**Background**

We build machine-tending and palletising cells. In most of them an operator still carries parts between the machine and the pallets. We need a floor-standing gantry transfer robot with two lifting axes, so that one can unload while the other brings the next part. We expect to build 30 a year.

**Goals**

- Each lift carries 50 kg, gripper included.
- Each lift rises and moves sideways by itself. Both may share the front-to-back move.
- Between them, the tool faces reach from 0.6 to 1.8 m above the floor, over an area 2.4 m wide and 1.0 m deep. The lifts can work 600 mm apart, centre to centre.
- Speed is 0.9 m/s level and 0.6 m/s vertical, reached within 0.5 s.
- A load returns to within 0.5 mm of its taught place.
- Without power, loads stay up. An axis that overruns is cushioned.

**Constraints**

- Machines and pallets up to 2.8 m wide stand between the legs. Each side stays open for a pallet truck, 1.2 m wide and 1.1 m high.
- Floor space is 4.5 x 3.0 m with everything that moves, but without the control cabinet. The ceiling is at 4.6 m.
- The hoist on site lifts 500 kg.
- Grippers have an ISO 9409-1-100-6-M8 face and need 24 V and air at 6 bar.
- The supply is three-phase, 380 V, 50 Hz, with 6.5 kW for the motors.
- The shop is dry and dusty, at 5 to 40 °C, and works two shifts. Greasing is by hand, with nothing taken apart.
- The cost aim is USD 18,000 a robot for parts and shop work, without the cabinet.

The designer's answer:

**What moves, and what it weighs**

I estimate 62 kg for a lifting ram, 85 kg for its carriage and 320 kg for the bridge. A loaded carriage is then 62 + 85 + 50 = 197 kg, and everything that moves front to back is 320 + 2 x 197 = 714 kg. With both carriages at one end, that side carries about 489 kg.

Reaching 0.9 m/s in 0.5 s takes 1.8 m/s², so the heavy side needs 489 x 1.8 = 880 N. A loaded ram pulls down with 112 x 9.81 = 1,100 N all the time.

**One bridge for two lifts**

A bridge for each lift would free them front to back, but it adds a second 320 kg structure and two more motors. The brief allows a shared move, so one bridge carries both carriages. They share two rails and one rack, and each brings its own motor. Belts driven from the bridge's end would need a separate loop for each carriage.

The price is that each carriage limits the other. The rams are 380 mm apart when the absorbers between them touch. A switch acts 150 mm earlier, which leaves 530 mm for work.

**A bridge that must not twist**

The rams hang 233 mm ahead of the bridge's middle. One loaded ram gives 1,100 N x 0.233 m = 256 N m of twist. The bridge is therefore a closed tube, 200 x 100 x 8 mm. It turns 0.16 mrad at mid-span, which is 0.26 mm at a tool face 1.6 m below. The same wall as an open section would be about 180 times softer.

The rails lie on top, 149 mm apart. On the 100 mm front face, 44 mm blocks would leave only 56 mm between rails to resist the rams' pitching.

An aluminium profile of the same section would sag three times as much, and costs more than S235 tube.

**Reaching low under a 4.6 m ceiling**

Between its limit switches a tool face travels from 545 to 2,005 mm above the floor. A straight ram does this and tops out at 4,130 mm with its buffers pressed. A telescopic one would be lower, but needs a second set of guides and a transfer drive. The ceiling lets me save both.

The ram is a 100 x 100 x 5 mm tube between six size 20 blocks. At full reach and 1.8 m/s² it bends about 0.2 mm from the payload and 0.1 mm from its own mass.

**Keeping the bridge square**

One X motor with a shaft across would be cheaper in drives. However, a 22 mm shaft, the size that the pinions take, winds up 0.057 rad over 3.6 m at 29 N m. That is 1.8 mm at the rack. Each end therefore has its own motor and takes its zero from a dog on its own beam.

The left foot is dowelled in a hole and the right one in a slot. With 16 mm holes for M12 screws, the joint takes up 2 mm of span either way.

**One pinion for six drives**

All axes use module 2 racks and the same 32-tooth pinion, so there is one part to make and stock. Forces at the rack are:

- X: 1 kW and 10:1 give 915 N rated and 2,745 N peak on each side, against 880 N needed.
- Y: 0.75 kW and 10:1 give 686 N rated, against 197 x 1.8 = 355 N.
- Z: 1.5 kW and 15:1 give 2,059 N rated, against 1,230 N while starting upward.

At 3,000 rpm this means 1.0 m/s level and 0.67 m/s vertical. The lift's 6.2 kN peak puts about 350 MPa on a tooth root. That rules out plain steel, so the pinion is case-hardened 16MnCr5.

**Stopping in layers**

Limit switches trip the drives first, 125 mm before the X absorbers and 75 mm before the Y ones. At peak force the heavy X side stops in about 100 mm and a carriage in about 58 mm, with 10 ms of delay and before counting rotor inertia.

Hydraulic absorbers with 50 mm stroke come next. With an estimated 50 J in an X rotor and 20 J in a Y rotor, the heavy X side brings 247 + 50 = 297 J and a carriage 99 + 20 = 119 J. A motor that keeps pushing at peak force adds 2,745 N x 0.05 m = 137 J in X and 2,058 N x 0.05 m = 103 J in Y. That makes 434 J and 222 J, too much for an M33 unit of 330 J in X and an M25 unit of 150 J in Y. X therefore has M45 units of 680 J, and Y has M33 units of 330 J. An M45 unit's nut is 55 mm across and doesn't fit into the 50 mm under a saddle, so all four sit in the stops on the side beams.

Two carriages that meet share one stroke and bring 2 x 119 + 103 = 341 J. The pair of absorbers between them takes 660 J, and lies above the slide plate, where its nuts have room. The rams, with 25 J and at least another 50 J in a Z rotor, which is larger than an X one, end on polyurethane buffers.

Every motor has a spring-applied brake. Holding a loaded ram takes 1,100 N x 0.032 m / 15 = 2.3 N m at the motor, and its brake gives 10 N m.

**Legs that leave the sides open**

Diagonal bracing would block the pallet truck. A tie beam 1,390 mm up joins the posts instead, and leaves an opening 1,380 mm wide at the feet and 1,300 mm high at its end joints.

Posts are 140 x 140 x 6 mm. If both carriages brake at peak force with the bridge at its front end, each front post takes 1,940 N sideways. The beam on it then moves about 2.6 mm. Posts, ties and side beams are screwed together, so each is a light lift and can be machined alone.

**Thirty a year: tube, plate and one datum**

This volume doesn't repay casting patterns. The frame, bridge and rams are sawn tube with cut plate welded on. Welding distorts them, so rails and racks lie on separate welded strips. These are milled with a shoulder after stress relief, all from one datum on each weldment.

The carriages are boxes of mostly ground plate, screwed and dowelled. Cable supports are mostly 2 and 4 mm sheet, cut and bent. Motors, reducers, rails, racks, chains and absorbers are bought.

**Twenty-seven leads**

Each lead runs unbroken from a connector on the right rear post. All pass through an X chain, most then lie in a fixed duct behind the bridge, and those for the carriages go on through a Y chain each. A Z chain takes air and the gripper's lead, which starts at the carriage's sensor box, up to each ram. The loops have a radius of 77 mm, eight times the thickest lead. A shelf or a divider parts power from signals in the X and Y chains. The gripper's lead and air hose run down inside the ram to ports in its back.

**Assembly and greasing**

Posts, ties and side beams go up first and are levelled. The saddles follow, then the bridge, which is squared and run from end to end before its feet are tightened. Each carriage is built round its ram on the bench and hoisted onto its blocks.

Grease nipples stand past the saddles, point out beside the slide plates, or sit in windows of the ram housing. The racks are open for a brush. In a dry shop I rely on the blocks' wipers and leave out bellows.

**Check against the brief**

The model doesn't yet include the ram clamps called for below before release.

- Payload 50 kg on each lift: met by the drives and brakes for a load centred under the ram. An offset load, and the reducers' bearings, which carry the pinions overhung, are to be tested, the bearings after a check of the maker's rating against the 6.6 kN of a lift's peak.
- Independent lift and sideways moves: met, with a motor for each.
- Working height: met, 545 to 2,005 mm.
- Working area: met by the two lifts together, 2,650 x 1,170 mm between switches. Each alone covers 2,120 mm of the width.
- Lifts 600 mm apart: met, 530 mm.
- Speeds: met, 1.0 and 0.67 m/s. Reached within 0.5 s: met, as the heavy X side with its rotor needs about 1,060 N of its 2,745 N peak.
- Return within 0.5 mm: to be tested, with a correction in the controller. Without it, this is missed in height and sideways when the other carriage is free to roam. Two loaded carriages at mid-span sag the bridge about 2.4 mm if its ends are taken as free to turn, and half of that comes from the neighbour. A neighbour at mid-span also tilts a carriage 900 mm away by about 0.74 mrad, or 1.2 mm sideways at a tool face 1.6 m below. The controller must therefore correct both errors for the neighbour's place and load, from sag measured on each robot. If it is right to within 20%, 1.2 x 0.2 = 0.24 mm is left each way. The neighbour also twists the bridge, by up to 0.26 mm front to back at the tool face, and the shared X move can't correct that for one ram alone. Together this makes about 0.43 mm, which leaves little for the drives and guides. The 0.1 mm of play drawn in each mesh can use that up, so every place must be approached from one side.
- Loads stay up: missed if a drive part fails. The brakes hold the loads, though a ram can sink for up to 0.1 s while its brake closes. But each ram hangs on one brake, reducer and key with no second catch, so it must be propped for service. Before release each needs a spring-applied clamp straight between carriage and ram, rated well above the 1,100 N that it must hold by itself whenever the drives are off; its kind, size, room and cost have to be worked out.
- Cushioned overrun: met in X and Y, even if a motor keeps pushing at peak force, with 434 J against 680 J in X and 222 J against 330 J in Y. The rams' buffers are to be tested: a pair must take at least 75 J, and (6.2 + 1.1) kN x 0.015 m = 110 J more if the motor pushes down. Their rating has to be found first. If power fails, the brakes alone can need more than the 125 mm in X and 75 mm in Y, and the axis then reaches its absorber.
- Width between the legs: met, 3,140 mm at the feet. Side openings: met, 1,380 x 1,300 mm.
- Floor space: met, about 4.05 x 2.7 m with the absorbers pressed. Ceiling: met, 4,130 mm.
- Hoist: met, with the bridge the heaviest lift at an estimated 320 kg.
- Gripper face, 24 V and air: met, with six M8 on a 100 mm circle, a 24 V socket and a 6 bar hose.
- Supply: not shown. The shaft ratings make 2 x (1 + 0.75 + 1.5) = 6.5 kW, without losses or peaks. The input over a work cycle has to be worked out, and the drives limited to suit.
- Greasing: met, though the lift chain hangs only 10 mm beside the line of the right-hand ram nipples. Dust, 5 to 40 °C and two shifts: to be tested, on the open racks first. The life of guides and drives, and the motors' heat, are still to be calculated.
- Cost: not costed against the aim of USD 18,000, which takes quotes and shop hours. Steel tube, a straight ram, one shared bridge and one pinion serve it.

The tightest drive part is the lift's key. It sees about 65 MPa in normal lifting, but about 330 MPa at full peak torque, roughly where plain C45 yields. Before release the lift drives' peak must be limited or the joint made stronger, and then tested.

design.py (build123d, millimetres) builds the pieces and their assembly, and ends with product, the parts list, where each made piece names the folder of its shop programs. Part 1 of 3:

FILE: design.py
"""Dual-ram gantry transfer robot: two side frames, a bridge (X), two carriages (Y1, Y2), two rams (Z1, Z2)."""

import math
from collections import defaultdict
from contextlib import contextmanager
from typing import NamedTuple

from build123d import *


UP, DOWN = (0, 0, 1), (0, 0, -1)
RIGHT, LEFT = (1, 0, 0), (-1, 0, 0)
BACK, FRONT = (0, 1, 0), (0, -1, 0)
LOW = (Align.CENTER, Align.CENTER, Align.MIN)
HIGH = (Align.CENTER, Align.CENTER, Align.MAX)


class Tube(NamedTuple):
    width: float
    height: float
    wall: float
    corner: float


class Guide(NamedTuple):
    """A ball guide to ISO 12090-1, and the seat that it lies on."""
    rail_width: float
    rail_height: float
    screw: int
    sink: float
    block_width: float
    height: float
    gap: float
    block_length: float
    body_length: float
    block_holes: tuple
    block_thread: float
    seat_width: float
    seat_height: float
    shoulder: float


class Servo(NamedTuple):
    """A servo motor with its planetary reducer."""
    flange: float
    spigot: float
    bolt_circle: float
    screw: int
    shaft: float
    shaft_length: float
    length: float
    cap: tuple
    sockets: float
    reducer_length: float
    ratio: int
    watts: int
    brake_torque: float
    brake_length: float


class Absorber(NamedTuple):
    """A hydraulic shock absorber with a threaded body. Its cap sinks into the body, which then is the dead stop."""
    thread: int
    length: float
    rod: float
    cap: tuple
    nut: tuple
    joules: int
    grams: int


class Chain(NamedTuple):
    """A cable chain whose cross bars snap open. radius: the least that it bends to, under half its loop, so that it rolls from link to link."""
    width: float
    room: float
    height: float
    radius: float
    end_screws: float
    grams: int


class Lead(NamedTuple):
    """A cable or hose from the base connector. Power and signals lie apart; row and column: its place in the bridge's duct."""
    diameter: float
    power: bool
    row: int
    column: int


# Metric screws: ISO 261 pitch, ISO 273 clearance hole, ISO 4762 head and key, counterbore
PITCH = {4: 0.7, 5: 0.8, 6: 1.0, 8: 1.25, 10: 1.5, 12: 1.75, 16: 2.0}
CORE = {4: 3.3, 5: 4.2, 6: 5.0, 8: 6.8, 10: 8.5, 12: 10.2, 16: 14.0}
CLEARANCE = {4: 4.5, 5: 5.5, 6: 6.6, 8: 9.0, 10: 11.0, 12: 13.5, 16: 18.0}
HEAD = {4: 7, 5: 8.5, 6: 10, 8: 13, 10: 16, 12: 18}
HEX_KEY = {4: 3, 5: 4, 6: 5, 8: 6, 10: 8, 12: 10}
COUNTERBORE = {4: 8, 5: 10, 6: 11, 8: 15}
WASHER = {8: (8.4, 16, 1.6), 12: (13, 24, 2.5)}
LEAD_IN, DOWEL_M6, FINE_PITCH = 0.5, 0.012, 1.5

# Side frames
SPAN, POST_PITCH, BEAM_TOP = 3700, 1800, 2000
POST = Tube(140, 140, 6, 12)
BEAM = Tube(240, 120, 6, 12)
TIE = Tube(100, 100, 4, 8)
INSET = (BEAM.width - POST.width) / 2  # the beam is flush with the post's outer face
BEAM_X = SPAN / 2 - INSET
FOOT_WIDTH, FOOT_DEPTH, FOOT_THICK = 350, 420, 20
POST_VENT = 25  # in the foot: the post breathes through it while it is welded shut and stress-relieved
ANCHOR_X, JACK_X, ANCHOR_Y = (-35, 240), 110, 160
GUSSET_THICK, GUSSET_HEIGHT, GUSSET_TOP, GUSSET_TOE, GUSSET_CLIP, WELD_LAND = 10, 340, 70, 20, 10, 8
HEAD_GUSSET_HEIGHT, HEAD_GUSSET_TIP = 70, 15
OVERHANG, END_PLATE = 125, 8
BEAM_LENGTH = POST_PITCH + 2 * (OVERHANG - END_PLATE)
BEAM_WINDOW, WINDOW_CORNER = (110, 44), 6
HEAD_THICK, HEAD_SCREWS = 17, (160, 184)
PAD = (200, 40, 12)  # two strips under the beam at each post
POST_TOP = BEAM_TOP - BEAM.height - PAD[2] - HEAD_THICK
POST_LENGTH = POST_TOP - FOOT_THICK
TIE_Z, TIE_FLANGE, TIE_SCREWS, TIE_VENT = 1390, (116, 180, 12), (72, 140), 20
TIE_PAD = 8  # with the post's wall it gives the screws their length of thread
TIE_LENGTH = POST_PITCH - POST.height - 2 * (TIE_PAD + TIE_FLANGE[2])

# Guides, racks and drives
SIZE_25 = Guide(23, 22, 6, 9, 48, 40, 5.5, 84, 58, (35, 35), 8, 28, 10, 4)
SIZE_20 = Guide(20, 17.5, 5, 8.5, 44, 30, 4.6, 77.5, 50.5, (36, 32), 6, 24, 8, 3)
RAIL_PITCH, BLOCK_PLAY = 60, 0.03
NIPPLE, NIPPLE_DROP, ELBOW_RISE = 6, 5, 13  # grease nipples, DIN 71412
X_NIPPLE, Y_NIPPLE, Z_NIPPLE = 58, 10, 16  # how far each stands off its block: past the saddle, past the slide plate, to a window of the side plate
X_RAIL, Y_RAIL, Z_RAIL = 1980, 3240, 1920
Y_SEATS = 2  # lengths of seat under each Y rail and the rack: the bridge is moved once along the mill's table and clocked in on the half already cut
MODULE, PRESSURE_ANGLE, PINION_TEETH, BACKLASH = 2, 20, 32, 0.1
TOOTH_PITCH = math.pi * MODULE
PITCH_RADIUS = MODULE * PINION_TEETH / 2
X_RACK, Y_RACK, Z_RACK, TEETH_A_SCREW = 250, 480, 260, 20  # teeth
RACK_SIZE, RACK_SINK, RACK_SEAT_WIDTH, RACK_SHOULDER = 24, 7, 24, (6, 3)
RACK_BACK = 8  # from its screws to its back, which lies against the shoulder
RACK_SCREW_LINE = RACK_SIZE - MODULE - RACK_BACK  # from the pitch line
DECK = 20  # saddles, slide plates and uprights
RACK_DROP = DECK + SIZE_20.height  # from the top of a deck to the rack's seat
X_SERVO = Servo(130, 110, 145, 8, 22, 50, 125, (90, 50), 40, 130, 10, 1000, 10, 25)
Y_SERVO = Servo(80, 70, 90, 6, 19, 35, 130, (64, 20), 28, 100, 10, 750, 3.2, 30)
Z_SERVO = Servo(130, 110, 145, 8, 22, 50, 165, (90, 30), 40, 130, 15, 1500, 10, 50)
RATED_RPM, OVERLOAD, EFFICIENCY = 3000, 3, 0.92
MOTOR_FLANGE, MOTOR_SPIGOT, SOCKET_INSET, BRAKE_SOCKET_INSET = 12, 4, 17, 62
PLUGS = {"Power plug": (24, 38), "Encoder plug": (16, 18), "Brake plug": (14, 11)}  # diameter, and how far its cable stands off the motor
PLUG_TAIL, SOCKET_HEIGHT = 26, 8
REDUCER_FLANGE, REDUCER_SPIGOT, REDUCER_BOLT_CIRCLE, ADAPTER = 90, (80, 10), 100, 30
SHAFT, SHAFT_COLLAR, SHAFT_LENGTH, SHOULDER_DROP, FIT = 22, 30, 36, 20, 0.02
KEY, KEY_LENGTH, KEY_DEPTH, KEYWAY_TO = 6, 28, 3.5, 13.8  # DIN 6885
PINION_HUB, PINION_LENGTH, PINION_FACE, PINION_RECESS = 44, 43, 26, (32, 6)
END_WASHER, END_SCREW_HEAD = (31, 7), 17.92
MOUNT, MOUNT_SCREWS, MESH_TRAVEL, PINION_HOLE = (100, 170, 12), (70, 150), 2, 76
ADJUSTER, ADJUSTER_SCREWS, PUSH_SCREW = (44, 16, 14), 28, 45
BUFFER, BUFFER_STUD, BUFFER_GIVE = (30, 25), 12, 15
X_ABSORBER = Absorber(45, 140, 12, (20, 10), (55, 10), 680, 1400)  # one side brings up to 300 J at full speed, and 435 J if its motor pushes on at peak force
Y_ABSORBER = Absorber(33, 140, 10, (20, 10), (41, 8), 330, 600)  # a loaded carriage brings 120 J, and 220 J if its motor pushes on; two of these stand between the carriages
STROKE, PISTON, ROD_GRAMS = 50, 8, 90
SWITCH, SWITCH_SCREWS, SWITCH_GAP, SWITCH_LEAD = (40, 20, 10), 28, 3, 7
X_LEAD, Y_LEAD, Z_LEAD = 125, 75, 25  # a switch trips this far before absorber or buffer; loaded, and with 10 ms of delay, the axes stand within 118, 68 and 20
FLAG_LEAD = 2 * Y_LEAD  # both carriages may be closing at full speed
DOG_WIDTH, DOG_SCREWS, Z_DOG_SCREWS = 12, 80, 24  # a dog still covers its switch at the dead stop
LEAD_GROMMET = (20, 16, 24, 2)  # hole, bore, rim and the rim's thickness

# X: saddles on the side beams. Across a beam, +x points inboard; along it, y counts from the bridge's middle
X_GAUGE, X_PINION, X_SWITCH_LANE = 180, (4, 230), -53
SADDLE_WIDTH, SADDLE_FRONT, SADDLE_BACK = 250, -150, 320
SADDLE_Z = SIZE_25.seat_height + SIZE_25.height
X_RACK_SEAT = SADDLE_Z + DECK - RACK_DROP
X_BLOCKS, X_SWITCH, X_ADJUSTER = (-60, X_PINION[1]), 300, 98
X_LEAD_HOLE, X_FREE_LANE = (-10, X_SWITCH), -6  # the pinion guard passes between the rack and the dogs
PINION_GUARD, PINION_GUARD_FLANGE, PINION_GUARD_SCREWS = (80, 72, 40), 30, (-57, 40)
X_STOP, X_STOP_Y = (100, 90, 15), 995
STOP_GUSSET, STOP_GUSSET_PITCH = (45, 36), 60  # low enough for the saddle to pass over
X_LIMITS = (-X_STOP_Y + STROKE - SADDLE_FRONT, X_STOP_Y - STROKE - SADDLE_BACK)
X_RACK_Y = sum(X_LIMITS) / 2 + X_PINION[1]
X_DOG_HEIGHT = SADDLE_Z - SWITCH[2] - SWITCH_GAP
X_DOGS = [limit + X_SWITCH - end * (X_LEAD - STROKE) / 2 for limit, end in zip(X_LIMITS, (-1, 1))]  # alike on both beams; the front pair also homes and squares the bridge

# Bridge; its own origin is the middle of the tube's top
BRIDGE = Tube(200, 100, 8, 12)
GUARD, GUARD_RISE = (5, 120), 25  # the plain front stands above the tube and shields the guides
BRIDGE_LENGTH = 2 * BEAM_X + SADDLE_WIDTH - 2 * END_PLATE
BRIDGE_WINDOW = (90, 54)
BRIDGE_FOOT, FOOT_SCREWS = (SADDLE_WIDTH, -2 * SADDLE_FRONT, 25), (210, 256)
FOOT_DOWEL, FOOT_DOWEL_HOLE, SPAN_PLAY = 128, (10.1, 17), 2  # one dowel a side, the left in a hole, the right in a slot that takes up the span
BRIDGE_GUSSET_PITCH, BRIDGE_GUSSET_HEIGHT = 150, 80
BRIDGE_TOP = BEAM_TOP + SADDLE_Z + DECK + BRIDGE_FOOT[2] + BRIDGE.height
RAW_GAP = 5  # from the Y blocks to guard and dogs, which lie on the tube's unmachined sides
Y_RAILS, Y_PINION, Y_LIMIT = (RAW_GAP - (BRIDGE.width - SIZE_20.block_width) / 2, 76), (66, 5), 1400  # two rails and a rack on the bridge's top
Y_RACK_LINE = Y_PINION[1] - PITCH_RADIUS
Y_STOP, Y_STOP_SCREWS, Y_ABSORBER_AT = (72, 50, 48), (52, 26), (1, 26)  # at a dead stop it lies between the heads of the cheek's screws
Y_MIDDLE_AT, Y_MIDDLE_PITCH = (8, 76), 50  # the two absorbers between the carriages

# Carriages; x counts from the ram's axis, y and z are the bridge's
SLIDE_Z = SIZE_20.seat_height + SIZE_20.height
SLIDE_TOP = SLIDE_Z + DECK
SLIDE_WIDTH, SLIDE_FRONT, SLIDE_BACK = 236, -125, 148  # the slide plate on the bridge's top and what it carries
Y_BLOCKS, Y_SWITCHES, Y_SWITCH_LANE, FLAG_LANE = 158, 110, 111, 135
Y_LEAD_HOLE, Y_ADJUSTER, CARRIAGE_EARTH = (0, (Y_SWITCH_LANE + FLAG_LANE) / 2), (38, 114), (-25, 80)
HOUSING_HEIGHT, HOUSING_Z, HOUSING_DEPTH, WALL, UPRIGHT_WIDTH = 400, 110, 165, 15, 280
RAM = Tube(100, 100, 5, 10)
HOUSING_HALF = RAM.width / 2 + SLIDE_Z  # from the ram's axis to the side plates and the upright
RAM_Y = SLIDE_FRONT - DECK - HOUSING_HALF
Z_BLOCK_PITCH, Z_PINION = 138, (-50, 190)
Z_RACK_LINE = Z_PINION[0] + PITCH_RADIUS
FRONT_WINDOW, FRONT_WINDOW_PITCH, SIDE_WINDOW = (112, 64), 194, (50, 45)
FRONT_SCREW_PITCH, SIDE_SCREW_PITCH, SIDE_DOWELS = 115, 70, 280
SLIDE_SCREW_PITCH, SLIDE_DOWELS, DOWEL_HOLE = 40, 80, 15
Z_SWITCHES, Z_SWITCH_LANE = 180, -33
CHEEK_TOP, CHEEK_SHOULDER, CHEEK_BACK, CHEEK_HEEL, CHEEK_TONGUE, GREASE_NOTCH = 265, -55, 56, 105, (-21, 4), (20, 42)
CHEEK_FOOT_SCREWS, CHEEK_FRONT_SCREWS, CHEEK_DOWELS, CHEEK_DOWEL_HOLE = (-112, -42, 44), (80, 150, 235), (-98, 30), 13
CARRIAGE_HALF = SLIDE_WIDTH / 2 + WALL
DEAD_PITCH = 330  # of the two rams at the dead stop, where lift chain, hose and sensor box are still clear of the other carriage
LEAST_PITCH = DEAD_PITCH + STROKE
Y_STOP_X = Y_LIMIT + CARRIAGE_HALF + STROKE + Y_STOP[1] / 2
Y_DOG_HEIGHT, Y_DOG_THICK, Y_DOG_SCREW_Z = 65, 20, -26
Y_DOG_TOP = SLIDE_Z - SWITCH[2] - SWITCH_GAP
Y_DOG_X = Y_LIMIT + Y_SWITCHES / 2 - (Y_LEAD - STROKE) / 2
FLAG_DEPTH = 12

# Rams; z counts from the underside of the tool flange
RAM_LENGTH, RAM_HOLE, RAM_HOLE_PITCH, RAM_HOLES, RAM_FIRST_HOLE = 1975, 45, 114, 17, 78
FLANGE, TOOL_BOLT_CIRCLE, TOOL_SCREWS, TOOL_PILOT = (126, 25), 100, 6, (63, 6)  # its face is ISO 9409-1-100-6-M8
PORT_PITCH, PORT_Z, PORT_THREAD, PORT_COLLAR = 44, 42, (16, 10), (19, 8)  # socket and air coupling in the ram's back
RAM_END = (112, 10)
RAM_TOP = FLANGE[1] + RAM_LENGTH + RAM_END[1]
LUG, Z_BUFFERS = (65, 40, 25), 190
CAP, CAP_SCREWS, CAP_BORE = (230, 120, 15), 60, 36
CAP_GROMMET, GROMMET_NOTCH = (CAP_BORE, 28, 42, 2), 44
Z_RAIL_MIDDLE, Z_RACK_MIDDLE = 1030, 1110
Z_DOG_HEIGHT = SLIDE_Z - SWITCH[2] - SWITCH_GAP
FLANGE_LOWEST = BRIDGE_TOP + HOUSING_Z + HOUSING_HEIGHT / 2 + BUFFER[1] - RAM_TOP
FLANGE_HIGHEST = BRIDGE_TOP + HOUSING_Z - HOUSING_HEIGHT / 2 - BUFFER[1] - LUG[2] - FLANGE[1]
Z_DOGS = [BRIDGE_TOP + HOUSING_Z + end * (Z_SWITCHES - Z_LEAD + BUFFER_GIVE) / 2 - flange for end, flange in zip((-1, 1), (FLANGE_HIGHEST, FLANGE_LOWEST))]

BRIDGE_Y, CARRIAGE_X, FLANGE_Z = -140, (-900, 750), 930
PAYLOAD = 50

# Cable chains
LINK_PITCH, LINK_CHEEK, LINK_PIN, LINK_PLAY, LINK_BAR = 50, 4, 12, 0.2, (6, 31, 2.5)
X_CHAIN = Chain(125, 25, 36, 75, 95, 85)
Y_CHAIN = Chain(75, 17, 28, 75, 45, 42)
Z_CHAIN = Chain(50, 25, 36, 60, 20, 48)
CHAINS = {"Wide chain": X_CHAIN, "Flat chain": Y_CHAIN, "Chain": Z_CHAIN}
END_LENGTH, END_SCREW, END_FLOOR = 55, 35, 6
BEND = 5  # hinges in a half turn
LOOP = LINK_PITCH / math.tan(math.pi / 2 / BEND)  # its radius of 77 is 8 diameters of the thickest cable
SEPARATOR, SHELF, LAYERS = 1.5, 1.75, (7, -4.25)  # between power and signals: a shelf in X, a divider in Y; shelf, signal and power layer count toward the loop's middle
SHEET, SHEET_BEND = 4, 4
Z_CHAIN_X, Z_CHAIN_Y, Z_CHAIN_TOP, Z_CHAIN_LINKS = 157, -205, 194, (14, 25)
ANCHOR_SCREW_Y, ANCHOR_LEG, ANCHOR_HEIGHT = 70, 40, (15, 255)
TOP_BRACKET_FLOOR, TOP_BRACKET_WALL, TOP_BRACKET_BACK, TOP_BRACKET_NOTCH, TOP_BRACKET_SCREW = 112, 60, 48, 10, 75

# Trays, duct and chains of X and Y, sensor boxes and connector: behind the bridge and the right frame
TRAY_SHEET, TRAY_HEIGHT, TRAY_PLAY, DUCT = 2, 40, 2, (50, 55)
TRAY_BRACKET, TRAY_BRACKET_SCREWS, TRAY_SCREWS = (165, 90, 50), (50, 75), (39, 121, 151)  # the last count from the wall that carries the bracket
X_TRAY_LANE, Y_TRAY_LANE = sum(TRAY_SCREWS[::2]) / 2, sum(TRAY_SCREWS[1:]) / 2
X_TRAY, X_TRAY_BRACKETS, X_TRAY_FLOOR, X_CHAIN_LINKS = (520, 1400), (620, 970), 14, (8, 16)
X_ARM_Y, X_ARM_WIDTH, X_ARM_FOOT, X_ARM_SCREWS = 295, 50, 40, (-96, 26)
X_CHAIN_START = BRIDGE_Y + X_ARM_Y + END_SCREW + (X_CHAIN_LINKS[1] - X_CHAIN_LINKS[0]) * LINK_PITCH
Y_TRAY, DUCT_END, Y_TRAY_BRACKETS, Y_CHAIN_START, Y_CHAIN_LINKS = (215, 1665), 1600, (310, 935, 1560), 280, ((6, 21), (7, 19))
DUCT_LANE, Y_LANE = BRIDGE.width / 2 + TRAY_SCREWS[0], BRIDGE.width / 2 + Y_TRAY_LANE
Y_ARM_X, Y_ARM_WIDTH, Y_ARM_SCREWS, Y_ARM_SPACER = 95, 44, (22, 136), (22, 20)
Y_CHAIN_TOP = SLIDE_TOP + Y_ARM_SPACER[1]
Y_TRAY_FLOOR = Y_CHAIN_TOP - LOOP - Y_CHAIN.height
DUCT_COLUMNS, DUCT_FIRST_ROW, DUCT_ROW_PITCH = (-19, -9.5, 4, 13, 20.5), 8, 10
PASSAGE, X_RISER, BRIDGE_EARTH = (21, 20), 1714, (1630, -26)  # the bundle steps back and up by so much to pass between gussets and motor
SADDLE_LEADS = {"power": Lead(9.5, True, 0, 0), "encoder": Lead(6, False, 0, 4), "brake": Lead(5, False, 0, 3), "switch": Lead(4, False, 0, 2)}
CARRIAGE_LEADS = {  # as they lie in the Y chain, from front to back
    "earth": Lead(5, True, 0, 1), "Z power": Lead(9.5, True, 0, 0), "Y power": Lead(8, True, 1, 0), "air": Lead(6, True, 1, 1),
    "signal": Lead(8, False, 1, 2), "Y brake": Lead(5, False, 1, 3), "Z brake": Lead(5, False, 0, 2), "Y encoder": Lead(6, False, 1, 4), "Z encoder": Lead(6, False, 0, 3)}
LEADS = {(owner, kind): lead._replace(row=first_row + lead.row)  # as they lie in the X chain, from inboard out
         for owner, leads, first_row in (("right", SADDLE_LEADS, 5), ("bridge", {"earth": CARRIAGE_LEADS["earth"]}, 5), (2, CARRIAGE_LEADS, 3), (1, CARRIAGE_LEADS, 1), ("left", SADDLE_LEADS, 0))
         for kind, lead in leads.items()}
LOCK_WASHER, EARTH_LUG, LUG_BARREL = (5.3, 10, 0.6), (5.3, 10, 0.8), (5.5, 8, 16)  # DIN 6798 and DIN 46234; the barrel's diameter, start and end
IO_BOX, IO_BOX_AT, IO_BOX_SCREWS = (70, 60, 25), (-65, 120), 54
INLET_PLATE, INLET, INLET_SCREWS, INLET_WELL, EARTH_Z = (330, 180), (200, 100, 110), (160, 80), (70, 50, 20), -78
GLAND_PITCH, GLAND_ROWS, GLAND_HEIGHT, GLAND_FLATS = 24, ((16, 42), (66, 92)), 20, (15, 20)  # rows of signal and of power glands; M12 up to 6 mm, then M16


class Holes(NamedTuple):
    """Like holes: where their mouths lie, and which way and how deep they go."""
    kind: str
    size: float
    at: list
    into: tuple
    depth: float
    blind: bool = False
    sink: float = 0
    fine: bool = False

    @property
    def pitch(self):
        return FINE_PITCH if self.fine else PITCH[self.size]

    @property
    def core(self):
        return self.size - FINE_PITCH if self.fine else CORE[self.size]

    @property
    def diameter(self):
        return CLEARANCE[self.size] if self.kind in ("clear", "sunk") else self.size

    @property
    def drill_depth(self):
        return self.depth + (3 * self.pitch if self.blind and self.kind == "tapped" else 0)


def pair(pitch, middle=0):
    return (middle - pitch / 2, middle + pitch / 2)


def row(count, pitch, middle=0):
    return [middle + (i - (count - 1) / 2) * pitch for i in range(count)]


def grid(xs, ys, zs):
    xs, ys, zs = (v if isinstance(v, (list, tuple)) else [v] for v in (xs, ys, zs))
    return [(x, y, z) for x in xs for y in ys for z in zs]


def square(bolt_circle, z):
    return grid(pair(bolt_circle / math.sqrt(2)), pair(bolt_circle / math.sqrt(2)), z)


def side_by_side(widths, room):
    """The middles of things that lie across a room with even gaps."""
    gap = (room - sum(widths)) / (len(widths) + 1)
    return [sum(widths[:i]) + width / 2 + (i + 1) * gap - room / 2 for i, width in enumerate(widths)]


def rail_screws(length, middle=0):
    return row(length // RAIL_PITCH, RAIL_PITCH, middle)


def rack_screws(teeth, middle=0):
    return row(teeth // TEETH_A_SCREW, TEETH_A_SCREW * TOOTH_PITCH, middle)


def block_screws(guide, along, across):
    return [a for m in along for a in pair(guide.block_holes[0], m)], [c for m in across for c in pair(guide.block_holes[1], m)]


def mirrored(holes):
    return {name: h._replace(at=[(-x, y, z) for x, y, z in h.at], into=(-h.into[0], *h.into[1:])) for name, h in holes.items()}


def drill(holes):
    """Hole features, in the part that is being built."""
    for h in holes.values():
        with Locations(*[Plane(p, z_dir=-Vector(h.into)) for p in h.at]):
            if h.kind == "sunk":
                CounterBoreHole(h.diameter / 2, COUNTERBORE[h.size] / 2, h.sink, h.depth)
            else:
                Hole(h.diameter / 2, h.depth)
            if h.drill_depth > h.depth:
                Hole(h.core / 2, h.drill_depth)


def plate(profile, thickness, holes=None):
    """A flat piece on z = 0."""
    with BuildPart() as piece:
        extrude(profile, thickness, dir=UP)
        drill(holes or {})
    return piece.part


def tube(size, length, axis, holes=None):
    """Hollow section to EN 10210: upright on z = 0, or lying about its middle with its top at z = 0."""
    start = {"Z": Plane.XY, "X": Plane((-length / 2, 0, -size.height / 2), BACK, RIGHT), "Y": Plane((0, -length / 2, -size.height / 2), LEFT, BACK)}[axis]
    with BuildPart() as piece:
        with BuildSketch(start):
            RectangleRounded(size.width, size.height, size.corner)
            RectangleRounded(size.width - 2 * size.wall, size.height - 2 * size.wall, size.corner - size.wall, mode=Mode.SUBTRACT)
        extrude(amount=length)
        drill(holes or {})
    return piece.part


def oblong(xs, ys, corner=0, windows=(), bores=()):
    """A rectangle from xs[0] to xs[1] and ys[0] to ys[1], less windows (size, places) and bores (diameter, places)."""
    with BuildSketch() as profile:
        with Locations((sum(xs) / 2, sum(ys) / 2)):
            Rectangle(abs(xs[1] - xs[0]), abs(ys[1] - ys[0]))
        if corner:
            fillet(profile.vertices(), corner)
        for size, places in windows:
            with Locations(*places):
                RectangleRounded(*size, WINDOW_CORNER, mode=Mode.SUBTRACT)
        for diameter, places in bores:
            with Locations(*places):
                Circle(diameter / 2, mode=Mode.SUBTRACT)
    return profile.sketch


def polygon(*corners):
    with BuildSketch() as profile:
        with BuildLine():
            Polyline(*corners, close=True)
        make_face()
    return profile.sketch


def folded(corners, thickness, radius):
    """The section of a bent strip in x and z, from the corners of its middle line."""
    with BuildSketch(Plane.XZ) as section:
        with BuildLine():
            FilletPolyline(*corners, radius=radius + thickness / 2)
            offset(amount=thickness / 2, side=Side.BOTH)
        make_face()
        for end, before in ((corners[0], corners[1]), (corners[-1], corners[-2])):
            with Locations(Vector(end) + (Vector(end) - Vector(before)).normalized() * thickness / 2):
                Rectangle(thickness, thickness, mode=Mode.SUBTRACT)
    return section.sketch


# Posts. The origin is on the post's axis, and +x points inboard

POST_HOLES = {
    side: Holes("tapped", 10, grid(pair(TIE_SCREWS[0]), -into[1] * POST.height / 2, pair(TIE_SCREWS[1], TIE_Z - FOOT_THICK)), into, POST.wall)
    for side, into in (("front", BACK), ("back", FRONT))}
FOOT_HOLES = {
    "anchors": Holes("clear", 16, grid(ANCHOR_X, pair(2 * ANCHOR_Y), FOOT_THICK), DOWN, FOOT_THICK),
    "jack screws": Holes("tapped", 16, grid(JACK_X, pair(2 * ANCHOR_Y), FOOT_THICK), DOWN, FOOT_THICK),
    "vent": Holes("plain", POST_VENT, [(0, 0, FOOT_THICK)], DOWN, FOOT_THICK)}
HEAD_HOLES = {"beam": Holes("clear", 12, grid(pair(HEAD_SCREWS[0]), pair(HEAD_SCREWS[1]), 0), UP, HEAD_THICK)}


def make_post():
    return tube(POST, POST_LENGTH, "Z", POST_HOLES)


def make_foot_plate():
    outer = -POST.width / 2
    return plate(oblong((outer, outer + FOOT_WIDTH), pair(FOOT_DEPTH), 3), FOOT_THICK, FOOT_HOLES)


def gusset(reach, height, top, toe):
    profile = polygon((GUSSET_CLIP, 0), (reach, 0), (reach, toe), (top, height), (0, height), (0, GUSSET_CLIP))
    return plate(profile, GUSSET_THICK)


def make_long_gusset():
    return gusset(FOOT_WIDTH - POST.width - WELD_LAND, GUSSET_HEIGHT, GUSSET_TOP, GUSSET_TOE)


def make_short_gusset():
    return gusset((FOOT_DEPTH - POST.height) / 2 - WELD_LAND, GUSSET_HEIGHT, GUSSET_TOP, GUSSET_TOE)


def make_head_gusset():
    return gusset(BEAM.width - POST.width - WELD_LAND, HEAD_GUSSET_HEIGHT, HEAD_GUSSET_TIP, HEAD_GUSSET_TIP)


def make_head_plate():  # faced after welding
    return plate(oblong(pair(BEAM.width), pair(2 * OVERHANG), 3), HEAD_THICK, HEAD_HOLES)


# Tie beams

TIE_FLANGE_HOLES = {
    "post": Holes("clear", 10, grid(pair(TIE_SCREWS[0]), pair(TIE_SCREWS[1]), TIE_FLANGE[2]), DOWN, TIE_FLANGE[2]),
    "vent": Holes("plain", TIE_VENT, [(0, 0, TIE_FLANGE[2])], DOWN, TIE_FLANGE[2])}
TIE_PAD_HOLES = {"flange": Holes("tapped", 10, grid(pair(TIE_SCREWS[0]), pair(TIE_SCREWS[1]), TIE_PAD), DOWN, TIE_PAD)}


def make_tie_pad():
    return plate(oblong(pair(TIE_FLANGE[0]), pair(TIE_FLANGE[1]), 3), TIE_PAD, TIE_PAD_HOLES)


def make_tie_beam():
    return tube(TIE, TIE_LENGTH, "Y")


def make_tie_flange():
    return plate(oblong(pair(TIE_FLANGE[0]), pair(TIE_FLANGE[1]), 3), TIE_FLANGE[2], TIE_FLANGE_HOLES)


# Side beams. Seats and pads are welded on; after straightening and stress relief they are machined from one datum and tapped through into the tube

PAD_HOLES = {"post": Holes("tapped", 12, grid(pair(HEAD_SCREWS[0]), 0, 0), UP, PAD[2])}
X_BRACKET_TOP = X_TRAY_FLOOR - TRAY_SHEET
LEFT_BEAM_HOLES = {
    "rails": Holes("tapped", SIZE_25.screw, grid(pair(X_GAUGE), rail_screws(X_RAIL), 0), DOWN, BEAM.wall),
    "dogs": Holes("tapped", 4, grid(X_SWITCH_LANE, [y for dog in X_DOGS for y in pair(DOG_SCREWS, dog)], 0), DOWN, BEAM.wall),
    "pads": Holes("tapped", 12, grid(pair(HEAD_SCREWS[0]), [y for post in pair(POST_PITCH) for y in pair(HEAD_SCREWS[1], post)], -BEAM.height), UP, BEAM.wall)}
RIGHT_BEAM_HOLES = {
    **mirrored(LEFT_BEAM_HOLES),
    "tray brackets": Holes("tapped", 6, grid(BEAM.width / 2, X_TRAY_BRACKETS, [X_BRACKET_TOP - z for z in TRAY_BRACKET_SCREWS]), LEFT, BEAM.wall)}
X_STOP_HOLES = {"absorber": Holes("tapped", X_ABSORBER.thread, [(0, SADDLE_Z + DECK / 2, X_STOP[2])], DOWN, X_STOP[2], fine=True)}


def make_left_beam():
    return tube(BEAM, BEAM_LENGTH, "Y", LEFT_BEAM_HOLES)


def make_right_beam():
    return tube(BEAM, BEAM_LENGTH, "Y", RIGHT_BEAM_HOLES)


def make_beam_pad():
    return plate(oblong(pair(PAD[0]), pair(PAD[1])), PAD[2], PAD_HOLES)


def end_plate(width, height, window):
    return plate(oblong(pair(width), pair(height), 3, windows=[(window, [(0, 0)])]), END_PLATE)


def make_beam_end_plate():
    return end_plate(BEAM.width, BEAM.height, BEAM_WINDOW)


def make_x_stop():
    return plate(oblong(pair(X_STOP[0]), (0, X_STOP[1])), X_STOP[2], X_STOP_HOLES)


def make_stop_gusset():
    return gusset(*STOP_GUSSET, GUSSET_CLIP, GUSSET_CLIP)


# Seats, along x. A rail or a rack has its screws on y = 0, and lies against the shoulder on +y

def rail_seat_holes(guide, length):
    return {"rail": Holes("tapped", guide.screw, grid(rail_screws(length), 0, guide.seat_height), DOWN, guide.seat_height)}


def rail_seat(guide, length):
    with BuildPart() as seat:
        with Locations((0, (guide.seat_width - guide.rail_width) / 2, 0)):
            Box(length, guide.seat_width, guide.seat_height + guide.shoulder, align=LOW)
        with Locations((0, 0, guide.seat_height)):
            Box(length, guide.rail_width, guide.shoulder, align=LOW, mode=Mode.SUBTRACT)
        drill(rail_seat_holes(guide, length))
    return seat.part


def make_x_rail_seat():
    return rail_seat(SIZE_25, X_RAIL)


def make_y_rail_seat():
    return rail_seat(SIZE_20, Y_RAIL // Y_SEATS)


def make_z_rail_seat():
    return rail_seat(SIZE_20, Z_RAIL)


def rack_seat_length(teeth):
    return math.floor(teeth * TOOTH_PITCH)


def rack_seat_holes(teeth, height):
    depth = min(height, 12)
    return {"rack": Holes("tapped", 6, grid(rack_screws(teeth), 0, height), DOWN, depth, blind=depth < height)}


def rack_seat(teeth, height):
    length, in_front = rack_seat_length(teeth), (Align.CENTER, Align.MAX, Align.MIN)
    with BuildPart() as seat:
        with Locations((0, RACK_BACK + RACK_SHOULDER[0], 0)):
            Box(length, RACK_SEAT_WIDTH, height + RACK_SHOULDER[1], align=in_front)
        with Locations((0, RACK_BACK, height)):
            Box(length, RACK_SEAT_WIDTH, RACK_SHOULDER[1], align=in_front, mode=Mode.SUBTRACT)
        drill(rack_seat_holes(teeth, height))
    return seat.part


def make_x_rack_seat():
    return rack_seat(X_RACK, X_RACK_SEAT)


def make_y_rack_seat():
    return rack_seat(Y_RACK // Y_SEATS, SIZE_20.seat_height)


def make_z_rack_seat():
    return rack_seat(Z_RACK, SIZE_20.seat_height)


# Saddles

LEFT_SADDLE_HOLES = {
    "blocks": Holes("sunk", 6, grid(*block_screws(SIZE_25, X_BLOCKS, pair(X_GAUGE))[::-1], DECK), DOWN, DECK, sink=7),
    "switch": Holes("sunk", 4, grid(pair(SWITCH_SCREWS, X_SWITCH_LANE), X_SWITCH, DECK), DOWN, DECK, sink=8),
    "bridge": Holes("tapped", 12, grid(pair(FOOT_SCREWS[0]), pair(FOOT_SCREWS[1]), DECK), DOWN, DECK),
    "dowel": Holes("reamed", 10, [(0, -FOOT_DOWEL, DECK)], DOWN, DECK),
    "reducer plate": Holes("tapped", 8, grid(pair(MOUNT_SCREWS[1], X_PINION[0]), pair(MOUNT_SCREWS[0], X_PINION[1]), DECK), DOWN, DECK),
    "adjuster": Holes("tapped", 6, grid(X_PINION[0] - X_ADJUSTER, pair(ADJUSTER_SCREWS, X_PINION[1]), DECK), DOWN, DECK),
    "pinion guard": Holes("tapped", 5, grid(pair(PINION_GUARD_SCREWS[1], X_FREE_LANE), X_PINION[1] + PINION_GUARD_SCREWS[0], 0), UP, 10, blind=True),
    "lead": Holes("plain", LEAD_GROMMET[0], [(*X_LEAD_HOLE, DECK)], DOWN, DECK)}
X_ARM_SEAT = {"chain arm": Holes("tapped", 6, grid(-X_ARM_SCREWS[0], pair(X_ARM_SCREWS[1], X_ARM_Y), DECK), DOWN, DECK)}
RIGHT_SADDLE_HOLES = {**mirrored(LEFT_SADDLE_HOLES), **X_ARM_SEAT}


def make_left_saddle():
    profile = oblong(pair(SADDLE_WIDTH), (SADDLE_FRONT, SADDLE_BACK), 3, bores=[(PINION_HOLE, [X_PINION])])
    return plate(profile, DECK, LEFT_SADDLE_HOLES)


def make_right_saddle():
    with BuildPart() as saddle:
        add(mirror(make_left_saddle(), Plane.YZ, mode=Mode.PRIVATE))
        drill(X_ARM_SEAT)
    return saddle.part


# Bridge

Y_BRACKET_Z = Y_TRAY_FLOOR - TRAY_SHEET - SHEET
BRIDGE_BACK = BRIDGE.width / 2
BRIDGE_HOLES = {
    "rails": Holes("tapped", SIZE_20.screw, grid(rail_screws(Y_RAIL), Y_RAILS, 0), DOWN, BRIDGE.wall),
    "racks": Holes("tapped", 6, grid(rack_screws(Y_RACK, Y_PINION[0]), Y_RACK_LINE - RACK_SCREW_LINE, 0), DOWN, BRIDGE.wall),
    "stops": Holes("tapped", 8, grid([x for stop in pair(2 * Y_STOP_X) for x in pair(Y_STOP_SCREWS[1], stop)], pair(Y_STOP_SCREWS[0], Y_ABSORBER_AT[0]), 0), DOWN, BRIDGE.wall),
    "tray brackets": Holes("tapped", 6, grid([x for b in Y_TRAY_BRACKETS for x in pair(2 * b)], BRIDGE_BACK, [Y_BRACKET_Z + z for z in TRAY_BRACKET_SCREWS]), FRONT, BRIDGE.wall),
    "dogs": Holes("tapped", 5, grid([x for dog in pair(2 * Y_DOG_X) for x in pair(DOG_SCREWS, dog)], BRIDGE_BACK, Y_DOG_SCREW_Z), FRONT, BRIDGE.wall),
    "earth": Holes("tapped", 5, [(BRIDGE_EARTH[0], BRIDGE_BACK, BRIDGE_EARTH[1])], FRONT, BRIDGE.wall)}
BRIDGE_FOOT_HOLES = {
    "saddle": Holes("plain", 12 + 2 * SPAN_PLAY, grid(pair(FOOT_SCREWS[0]), pair(FOOT_SCREWS[1]), BRIDGE_FOOT[2]), DOWN, BRIDGE_FOOT[2]),
    "dowel": Holes("reamed", FOOT_DOWEL_HOLE[0], [(0, -FOOT_DOWEL, 0)], UP, FOOT_DOWEL_HOLE[1], blind=True)}
Y_STOP_HOLES = {
    "absorber": Holes("tapped", Y_ABSORBER.thread, [(0, -Y_STOP[1] / 2, Y_ABSORBER_AT[1])], BACK, Y_STOP[1], fine=True),
    "bridge": Holes("sunk", 8, grid(pair(Y_STOP_SCREWS[0]), pair(Y_STOP_SCREWS[1]), Y_STOP[2]), DOWN, Y_STOP[2], sink=17)}
Y_DOG_HOLES = {"bridge": Holes("clear", 5, grid(pair(DOG_SCREWS), Y_DOG_SCREW_Z, 0), UP, Y_DOG_THICK)}


def make_bridge_tube():
    return tube(BRIDGE, BRIDGE_LENGTH, "X", BRIDGE_HOLES)


def make_bridge_guard():
    return plate(oblong(pair(BRIDGE_LENGTH), (GUARD_RISE - GUARD[1], GUARD_RISE)), GUARD[0])


def make_bridge_end_plate():
    return end_plate(BRIDGE.width + 2 * GUARD[0], BRIDGE.height + GUARD_RISE, BRIDGE_WINDOW)


def make_bridge_foot():  # both feet are faced in one plane after welding; the right one is turned round, so that its slot takes the dowel
    blank = plate(oblong(pair(BRIDGE_FOOT[0]), pair(BRIDGE_FOOT[1]), 3), BRIDGE_FOOT[2], BRIDGE_FOOT_HOLES)
    with BuildPart() as foot:
        add(blank)
        with BuildSketch(), Locations((0, FOOT_DOWEL)):
            SlotCenterToCenter(2 * SPAN_PLAY, FOOT_DOWEL_HOLE[0])
        extrude(amount=FOOT_DOWEL_HOLE[1], mode=Mode.SUBTRACT)
    return foot.part


def make_bridge_gusset():
    return gusset((BRIDGE_FOOT[1] - BRIDGE.width) / 2 - GUARD[0] - WELD_LAND, BRIDGE_GUSSET_HEIGHT, GUSSET_CLIP, GUSSET_CLIP)


def make_y_stop():  # screwed to bare metal on the tube's top
    return plate(oblong(pair(Y_STOP[0]), pair(Y_STOP[1])), Y_STOP[2], Y_STOP_HOLES)


def make_y_dog():  # above the tube it steps back from the blocks, to lie under the switch
    length = Y_LEAD + STROKE
    blank = plate(oblong(pair(length), (Y_DOG_TOP - Y_DOG_HEIGHT, Y_DOG_TOP)), Y_DOG_THICK, Y_DOG_HOLES)
    with BuildPart() as dog:
        add(blank)
        with Locations((0, 0, Y_DOG_THICK)):
            Box(length, Y_DOG_TOP, RAW_GAP, align=(Align.CENTER, Align.MIN, Align.MAX), mode=Mode.SUBTRACT)
    return dog.part


# Carriages. The plates of each are screwed up square, drilled and reamed together for their dowels, and kept as a set

SLIDE_MIDDLE = SLIDE_Z + DECK / 2
SIDE_FRONT = HOUSING_HALF - HOUSING_DEPTH
SLIDE_HOLES = {
    "blocks": Holes("sunk", 5, grid(*block_screws(SIZE_20, pair(Y_BLOCKS), Y_RAILS), DECK), DOWN, DECK, sink=5.5),
    "switches": Holes("sunk", 4, grid([x for s in pair(Y_SWITCHES) for x in pair(SWITCH_SCREWS, s)], (Y_SWITCH_LANE, FLAG_LANE), DECK), DOWN, DECK, sink=8),
    "reducer plate": Holes("tapped", 8, grid(pair(MOUNT_SCREWS[0], Y_PINION[0]), pair(MOUNT_SCREWS[1], Y_PINION[1]), DECK), DOWN, DECK),
    "adjuster": Holes("tapped", 6, grid(pair(ADJUSTER_SCREWS, Y_ADJUSTER[0]), Y_ADJUSTER[1], DECK), DOWN, DECK),
    "chain arm": Holes("tapped", 6, grid([x for a in pair(2 * Y_ARM_X) for x in pair(Y_ARM_SCREWS[0], a)], Y_ARM_SCREWS[1], DECK), DOWN, DECK),
    "leads": Holes("plain", LEAD_GROMMET[0], [(*Y_LEAD_HOLE, DECK)], DOWN, DECK),
    "earth": Holes("tapped", 5, [(*CARRIAGE_EARTH, DECK)], DOWN, DECK),
    "upright": Holes("tapped", 8, grid(row(4, SLIDE_SCREW_PITCH), SLIDE_FRONT, DECK / 2), BACK, 16, blind=True),
    "dowels": Holes("reamed", 6, grid(pair(SLIDE_DOWELS), SLIDE_FRONT, DECK / 2), BACK, DOWEL_HOLE, blind=True),
    "left cheek": Holes("tapped", 6, grid(-SLIDE_WIDTH / 2, CHEEK_FOOT_SCREWS, DECK / 2), RIGHT, 12, blind=True),
    "right cheek": Holes("tapped", 6, grid(SLIDE_WIDTH / 2, CHEEK_FOOT_SCREWS, DECK / 2), LEFT, 12, blind=True),
    "left cheek dowels": Holes("reamed", 8, grid(-SLIDE_WIDTH / 2, CHEEK_DOWELS, DECK / 2), RIGHT, CHEEK_DOWEL_HOLE, blind=True),
    "right cheek dowels": Holes("reamed", 8, grid(SLIDE_WIDTH / 2, CHEEK_DOWELS, DECK / 2), LEFT, CHEEK_DOWEL_HOLE, blind=True)}
UPRIGHT_HOLES = {  # z = 0 is its back
    "slide plate": Holes("sunk", 8, grid(row(4, SLIDE_SCREW_PITCH), SLIDE_MIDDLE, DECK), DOWN, DECK, sink=9),
    "cheeks": Holes("sunk", 6, grid(pair(SLIDE_WIDTH + WALL), CHEEK_FRONT_SCREWS, DECK), DOWN, DECK, sink=7),
    "slide dowels": Holes("reamed", 6, grid(pair(SLIDE_DOWELS), SLIDE_MIDDLE, 0), UP, DECK),
    "side dowels": Holes("reamed", 6, grid(-HOUSING_HALF - WALL / 2, pair(SIDE_DOWELS, HOUSING_Z), DECK), DOWN, DECK),
    "side plates": Holes("sunk", 6, grid(pair(2 * HOUSING_HALF + WALL), row(6, SIDE_SCREW_PITCH, HOUSING_Z), 0), UP, DECK, sink=7),
    "reducer plate": Holes("tapped", 8, grid(pair(MOUNT_SCREWS[0], Z_PINION[0]), pair(MOUNT_SCREWS[1], Z_PINION[1]), 0), UP, DECK)}
SIDE_HOLES = {  # x points to the rear from the ram's axis, z outward
    "blocks": Holes("sunk", 5, grid(*block_screws(SIZE_20, row(3, Z_BLOCK_PITCH), [0])[::-1], WALL), DOWN, WALL, sink=8.5),
    "front plate": Holes("sunk", 5, grid(SIDE_FRONT + WALL / 2, row(4, FRONT_SCREW_PITCH), WALL), DOWN, WALL, sink=6),
    "switches": Holes("sunk", 4, grid(Z_SWITCH_LANE, [y for s in pair(Z_SWITCHES) for y in pair(SWITCH_SCREWS, s)], WALL), DOWN, WALL, sink=7),
    "chain anchor": Holes("tapped", 6, grid(ANCHOR_SCREW_Y, pair(Z_BLOCK_PITCH), WALL), DOWN, WALL),
    "upright": Holes("tapped", 6, grid(HOUSING_HALF, row(6, SIDE_SCREW_PITCH), WALL / 2), LEFT, 14, blind=True),
    "dowels": Holes("reamed", 6, grid(HOUSING_HALF, pair(SIDE_DOWELS), WALL / 2), LEFT, DOWEL_HOLE, blind=True)}
FRONT_HOLES = {
    side: Holes("tapped", 5, grid(-into[0] * HOUSING_HALF, row(4, FRONT_SCREW_PITCH), WALL / 2), into, 13, blind=True)
    for side, into in (("left", RIGHT), ("right", LEFT))}
CHEEK_HOLES = {
    "slide plate": Holes("clear", 6, grid(CHEEK_FOOT_SCREWS, SLIDE_MIDDLE, WALL), DOWN, WALL),
    "dowels": Holes("reamed", 8, grid(CHEEK_DOWELS, SLIDE_MIDDLE, WALL), DOWN, WALL),  # they carry the ram's pitching moment
    "mesh screw": Holes("tapped", 6, [(SLIDE_FRONT + MOUNT[2] / 2 + 1, Z_PINION[1], WALL)], DOWN, WALL),
    "sensor box": Holes("tapped", 4, grid(pair(IO_BOX_SCREWS, IO_BOX_AT[0]), IO_BOX_AT[1], WALL), DOWN, WALL),
    "upright": Holes("tapped", 6, grid(SLIDE_FRONT, CHEEK_FRONT_SCREWS, WALL / 2), RIGHT, 14, blind=True)}
ABSORBER_SEATS = {"absorbers": Holes("tapped", Y_ABSORBER.thread, grid(pair(Y_MIDDLE_PITCH, Y_MIDDLE_AT[0]), Y_MIDDLE_AT[1], WALL), DOWN, WALL, fine=True)}
FLAG_HOLES = {"slide plate": Holes("tapped", 4, grid(pair(SWITCH_SCREWS), 0, DOG_WIDTH / 2), FRONT, 10, blind=True)}


def make_slide_plate():
    profile = oblong(pair(SLIDE_WIDTH), (SLIDE_FRONT, SLIDE_BACK), bores=[(PINION_HOLE, [Y_PINION])])
    return plate(profile, DECK, SLIDE_HOLES)


def make_upright():
    profile = oblong(pair(UPRIGHT_WIDTH), pair(HOUSING_HEIGHT, HOUSING_Z), 3, bores=[(PINION_HOLE, [Z_PINION])])
    return plate(profile, DECK, UPRIGHT_HOLES)


def make_side_plate():
    windows = [(SIDE_WINDOW, [(0, y) for y in pair(Z_BLOCK_PITCH)])]
    return plate(oblong((SIDE_FRONT, HOUSING_HALF), pair(HOUSING_HEIGHT), windows=windows), WALL, SIDE_HOLES)


def make_front_plate():  # ground to the width that the ram and its blocks give
    windows = [(FRONT_WINDOW, [(0, y) for y in pair(FRONT_WINDOW_PITCH)])]
    return plate(oblong(pair(2 * HOUSING_HALF), pair(HOUSING_HEIGHT), windows=windows), WALL, FRONT_HOLES)


def make_cheek():
    """Its tongue meets the end absorber between rack and rear rail; the notch lets a grease gun reach the front block."""
    (start, low), edge, notch = CHEEK_TONGUE, SLIDE_Z - 2, pair(GREASE_NOTCH[0], Y_RAILS[0])
    profile = polygon((SLIDE_FRONT, edge), (notch[0], edge), (notch[0], GREASE_NOTCH[1]), (notch[1], GREASE_NOTCH[1]), (notch[1], edge),
                      (start, edge), (start, low), (CHEEK_BACK, low), (CHEEK_BACK, CHEEK_HEEL), (CHEEK_SHOULDER, CHEEK_TOP), (SLIDE_FRONT, CHEEK_TOP))
    return plate(profile, WALL, CHEEK_HOLES)


def make_absorber_cheek():  # the right carriage's left cheek; its absorbers lie above the slide plate
    blank = make_cheek()
    with BuildPart() as cheek:
        add(blank)
        drill(ABSORBER_SEATS)
    return cheek.part


def make_approach_flag():  # trips the other carriage's switch, in a lane of its own
    half, step = SWITCH[0] / 2, Y_DOG_TOP - SLIDE_Z
    tip = Y_SWITCHES - LEAST_PITCH - FLAG_LEAD
    profile = polygon((half, 0), (-half, 0), (-half, step), (tip, step), (tip, step - FLAG_DEPTH), (half, step - FLAG_DEPTH))
    return plate(profile, DOG_WIDTH, FLAG_HOLES)

# Rams

RAM_HOLE_TABLE = {
    "lightening": Holes("plain", RAM_HOLE, grid(0, -RAM.height / 2, [RAM_FIRST_HOLE - FLANGE[1] + i * RAM_HOLE_PITCH for i in range(RAM_HOLES)]), BACK, RAM.wall + 1),
    "left rail": Holes("tapped", SIZE_20.screw, grid(-RAM.width / 2, 0, rail_screws(Z_RAIL, Z_RAIL_MIDDLE - FLANGE[1])), RIGHT, RAM.wall),
    "right rail": Holes("tapped", SIZE_20.screw, grid(RAM.width / 2, 0, rail_screws(Z_RAIL, Z_RAIL_MIDDLE - FLANGE[1])), LEFT, RAM.wall),
    "rack": Holes("tapped", 6, grid(Z_RACK_LINE + RACK_SCREW_LINE, RAM.height / 2, rack_screws(Z_RACK, Z_RACK_MIDDLE - FLANGE[1])), FRONT, RAM.wall),
    "dogs": Holes("tapped", 4, grid(-RAM.width / 2, Z_SWITCH_LANE, [z for dog in Z_DOGS for z in pair(Z_DOG_SCREWS, dog - FLANGE[1])]), RIGHT, RAM.wall),
    "ports": Holes("tapped", PORT_THREAD[0], grid(pair(PORT_PITCH), RAM.height / 2, PORT_Z - FLANGE[1]), FRONT, RAM.wall, fine=True)}
FLANGE_HOLES = {  # ISO 9409-1-100-6-M8: the one pin lies on the bolt circle, midway between two screws
    "gripper": Holes("tapped", 8, [tuple(p.position) for p in PolarLocations(TOOL_BOLT_CIRCLE / 2, TOOL_SCREWS, 180 / TOOL_SCREWS)], UP, 14, blind=True),
    "pin": Holes("reamed", 8, [(TOOL_BOLT_CIRCLE / 2, 0, 0)], UP, 12, blind=True)}
LUG_HOLES = {"buffer": Holes("tapped", 8, [(Z_BUFFERS / 2, 0, LUG[2])], DOWN, LUG[2])}
RAM_END_HOLES = {"cap": Holes("tapped", 8, grid(pair(CAP_SCREWS), pair(CAP_SCREWS), RAM_END[1]), DOWN, RAM_END[1])}
CAP_HOLES = {
    "ram": Holes("clear", 8, grid(pair(CAP_SCREWS), pair(CAP_SCREWS), CAP[2]), DOWN, CAP[2]),
    "buffers": Holes("tapped", 8, grid(pair(Z_BUFFERS), 0, CAP[2]), DOWN, CAP[2]),
    "chain bracket": Holes("tapped", 8, grid(TOP_BRACKET_SCREW, pair(CAP_SCREWS), CAP[2]), DOWN, CAP[2])}


def make_ram_tube():
    return tube(RAM, RAM_LENGTH, "Z", RAM_HOLE_TABLE)


def make_tool_flange():
    blank = plate(oblong(pair(FLANGE[0]), pair(FLANGE[0]), 3), FLANGE[1], FLANGE_HOLES)
    with BuildPart() as flange:
        add(blank)
        Cylinder(TOOL_PILOT[0] / 2, TOOL_PILOT[1], align=LOW, mode=Mode.SUBTRACT)
        chamfer(flange.faces().sort_by(Axis.Z)[0].edges().filter_by(GeomType.CIRCLE).sort_by(SortBy.RADIUS)[-1], LEAD_IN)
    return flange.part


def make_buffer_lug():
    return plate(oblong((RAM.width / 2, RAM.width / 2 + LUG[0]), pair(LUG[1])), LUG[2], LUG_HOLES)


def make_ram_end_plate():
    return plate(oblong(pair(RAM_END[0]), pair(RAM_END[0]), RAM.corner, bores=[(CAP_BORE, [(0, 0)])]), RAM_END[1], RAM_END_HOLES)


def make_ram_cap():
    return plate(oblong(pair(CAP[0]), pair(CAP[1]), 3, bores=[(CAP_BORE, [(0, 0)])]), CAP[2], CAP_HOLES)


X_DOG_HOLES = {"beam": Holes("sunk", 4, grid(pair(DOG_SCREWS), 0, X_DOG_HEIGHT), DOWN, X_DOG_HEIGHT, sink=8)}
Z_DOG_HOLES = {"ram": Holes("sunk", 4, grid(pair(Z_DOG_SCREWS), 0, Z_DOG_HEIGHT), DOWN, Z_DOG_HEIGHT, sink=6)}


def make_x_dog():
    return plate(oblong(pair(X_LEAD + STROKE), pair(DOG_WIDTH)), X_DOG_HEIGHT, X_DOG_HOLES)


def make_z_dog():
    return plate(oblong(pair(Z_LEAD + BUFFER_GIVE), pair(DOG_WIDTH)), Z_DOG_HEIGHT, Z_DOG_HOLES)


# Drives. z points from the deck to the motor; slots let the pinion move into mesh

MOUNT_HOLES = {"reducer": Holes("sunk", 6, square(REDUCER_BOLT_CIRCLE, 0), UP, MOUNT[2], sink=6.5)}
ADJUSTER_HOLES = {
    "deck": Holes("clear", 6, grid(pair(ADJUSTER_SCREWS), 0, ADJUSTER[2]), DOWN, ADJUSTER[2]),
    "push screw": Holes("tapped", 6, [(0, ADJUSTER[1] / 2, MOUNT[2] / 2)], FRONT, ADJUSTER[1])}


def reducer_plate(slot_angle):
    with BuildPart() as piece:
        with BuildSketch():
            RectangleRounded(*MOUNT[:2], 3)
            with GridLocations(*MOUNT_SCREWS, 2, 2):
                SlotCenterToCenter(2 * MESH_TRAVEL, CLEARANCE[8], rotation=slot_angle, mode=Mode.SUBTRACT)
        extrude(amount=MOUNT[2])
        Hole(REDUCER_SPIGOT[0] / 2)
        chamfer(piece.faces().sort_by(Axis.Z)[-1].edges().filter_by(GeomType.CIRCLE).sort_by(SortBy.RADIUS)[-1], LEAD_IN)
        drill(MOUNT_HOLES)
    return piece.part


def make_reducer_plate():
    return reducer_plate(90)


def make_lift_reducer_plate():
    return reducer_plate(0)


def make_adjuster():
    return plate(oblong(pair(ADJUSTER[0]), pair(ADJUSTER[1])), ADJUSTER[2], ADJUSTER_HOLES)


def pinion_profile():
    """Involute teeth, one of them on +x."""
    base = PITCH_RADIUS * math.cos(math.radians(PRESSURE_ANGLE))
    root, tip = PITCH_RADIUS - 1.25 * MODULE, PITCH_RADIUS + MODULE

    def involute(radius):
        angle = math.acos(min(base / radius, 1))
        return math.tan(angle) - angle

    def point(tooth, side, radius):
        half = (TOOTH_PITCH / 2 - BACKLASH) / (2 * PITCH_RADIUS) + involute(PITCH_RADIUS) - involute(radius)
        angle = 2 * math.pi * tooth / PINION_TEETH + side * half
        return radius * math.cos(angle), radius * math.sin(angle)

    with BuildSketch() as profile:
        with BuildLine():
            for n in range(PINION_TEETH):
                for side in (-1, 1):
                    Line(point(n, side, root), point(n, side, base))
                    ThreePointArc(*[point(n, side, r) for r in (base, PITCH_RADIUS, tip)])
                RadiusArc(point(n, -1, tip), point(n, 1, tip), -tip)
                RadiusArc(point(n, 1, root), point(n + 1, -1, root), -root)
        make_face()
    return profile.sketch


def make_pinion():
    teeth = pinion_profile()
    with BuildPart() as pinion:
        extrude(teeth, PINION_FACE, dir=UP)
        Cylinder(PINION_HUB / 2, PINION_LENGTH, align=LOW)
        fillet(pinion.edges(Select.NEW).filter_by(GeomType.CIRCLE).sort_by(Axis.Z)[-1], 0.8)
        Hole(SHAFT / 2)
        Hole(PINION_RECESS[0] / 2, PINION_RECESS[1])
        chamfer(pinion.faces().sort_by(Axis.Z)[-1].edges(), LEAD_IN)
        Box(KEYWAY_TO, KEY, PINION_LENGTH, align=(Align.MIN, Align.CENTER, Align.MIN), mode=Mode.SUBTRACT)
    return pinion.part


def make_end_washer():
    with BuildPart() as washer:
        Cylinder(END_WASHER[0] / 2, END_WASHER[1], align=HIGH)
        chamfer(washer.edges().filter_by(GeomType.CIRCLE), LEAD_IN)
        CounterSinkHole(CLEARANCE[8] / 2, END_SCREW_HEAD / 2, counter_sink_angle=90)  # ISO 10642 M8
    return washer.part


# Sheet metal. Each lies with its first face on z = 0 and is bent about y

BRACKET_HOLES = {
    "wall": Holes("clear", 6, grid(SHEET, 0, TRAY_BRACKET_SCREWS), LEFT, SHEET),
    "tray": Holes("clear", 5, grid(TRAY_SCREWS, 0, SHEET), DOWN, SHEET)}
ANCHOR_FACE = Z_CHAIN_Y + Z_CHAIN.height / 2
ANCHOR_CHAIN = Z_CHAIN_X - HOUSING_HALF - WALL
ANCHOR_REACH = ANCHOR_CHAIN + Z_CHAIN.width / 2 + 2 * LINK_CHEEK
ANCHOR_HOLES = {
    "side plate": Holes("clear", 6, grid(SHEET, [-z for z in pair(Z_BLOCK_PITCH, HOUSING_Z)], RAM_Y + ANCHOR_SCREW_Y - ANCHOR_FACE), LEFT, SHEET),
    "chain": Holes("clear", 5, grid(pair(Z_CHAIN.end_screws, ANCHOR_CHAIN), -Z_CHAIN_TOP - END_SCREW, SHEET), DOWN, SHEET)}
TOP_BRACKET_FRONT = Z_CHAIN_Y - RAM_Y - LOOP - Z_CHAIN.height / 2 - SHEET
TOP_BRACKET_WIDTH = Z_CHAIN_X + Z_CHAIN.width / 2 + 2 * LINK_CHEEK
Z_CHAIN_END = BRIDGE_TOP + Z_CHAIN_TOP + (Z_CHAIN_LINKS[1] - Z_CHAIN_LINKS[0]) * LINK_PITCH - FLANGE_Z
TOP_BRACKET_HOLES = {  # x points to the rear, y to the left
    "cap": Holes("clear", 8, grid(pair(CAP_SCREWS), (-CAP_SCREWS / 2, -TOP_BRACKET_SCREW), SHEET), DOWN, SHEET),
    "chain": Holes("clear", 5, grid(TOP_BRACKET_FRONT, pair(Z_CHAIN.end_screws, -Z_CHAIN_X), Z_CHAIN_END + END_SCREW - RAM_TOP - CAP[2]), RIGHT, SHEET)}
X_ARM_RISE = X_TRAY_FLOOR + LOOP + X_CHAIN.height - SADDLE_Z - DECK
X_ARM_LANE = BEAM.width / 2 + X_TRAY_LANE - SADDLE_WIDTH / 2
X_ARM_REACH = X_ARM_LANE + X_CHAIN.width / 2
X_ARM_HOLES = {
    "saddle": Holes("clear", 6, grid(-X_ARM_SCREWS[0] - SADDLE_WIDTH / 2, pair(X_ARM_SCREWS[1]), SHEET), DOWN, SHEET),
    "chain": Holes("clear", 5, grid(pair(X_CHAIN.end_screws, X_ARM_LANE), 0, X_ARM_RISE + SHEET), DOWN, SHEET)}
Y_ARM_HOLES = {
    "slide plate": Holes("clear", 6, grid(pair(Y_ARM_SCREWS[0]), Y_ARM_SCREWS[1], SHEET), DOWN, SHEET),
    "chain": Holes("clear", 5, grid(0, pair(Y_CHAIN.end_screws, Y_LANE), SHEET), DOWN, SHEET)}
SPACER_HOLES = {"screws": Holes("clear", 6, grid(pair(Y_ARM_SCREWS[0]), 0, Y_ARM_SPACER[1]), DOWN, Y_ARM_SPACER[1])}
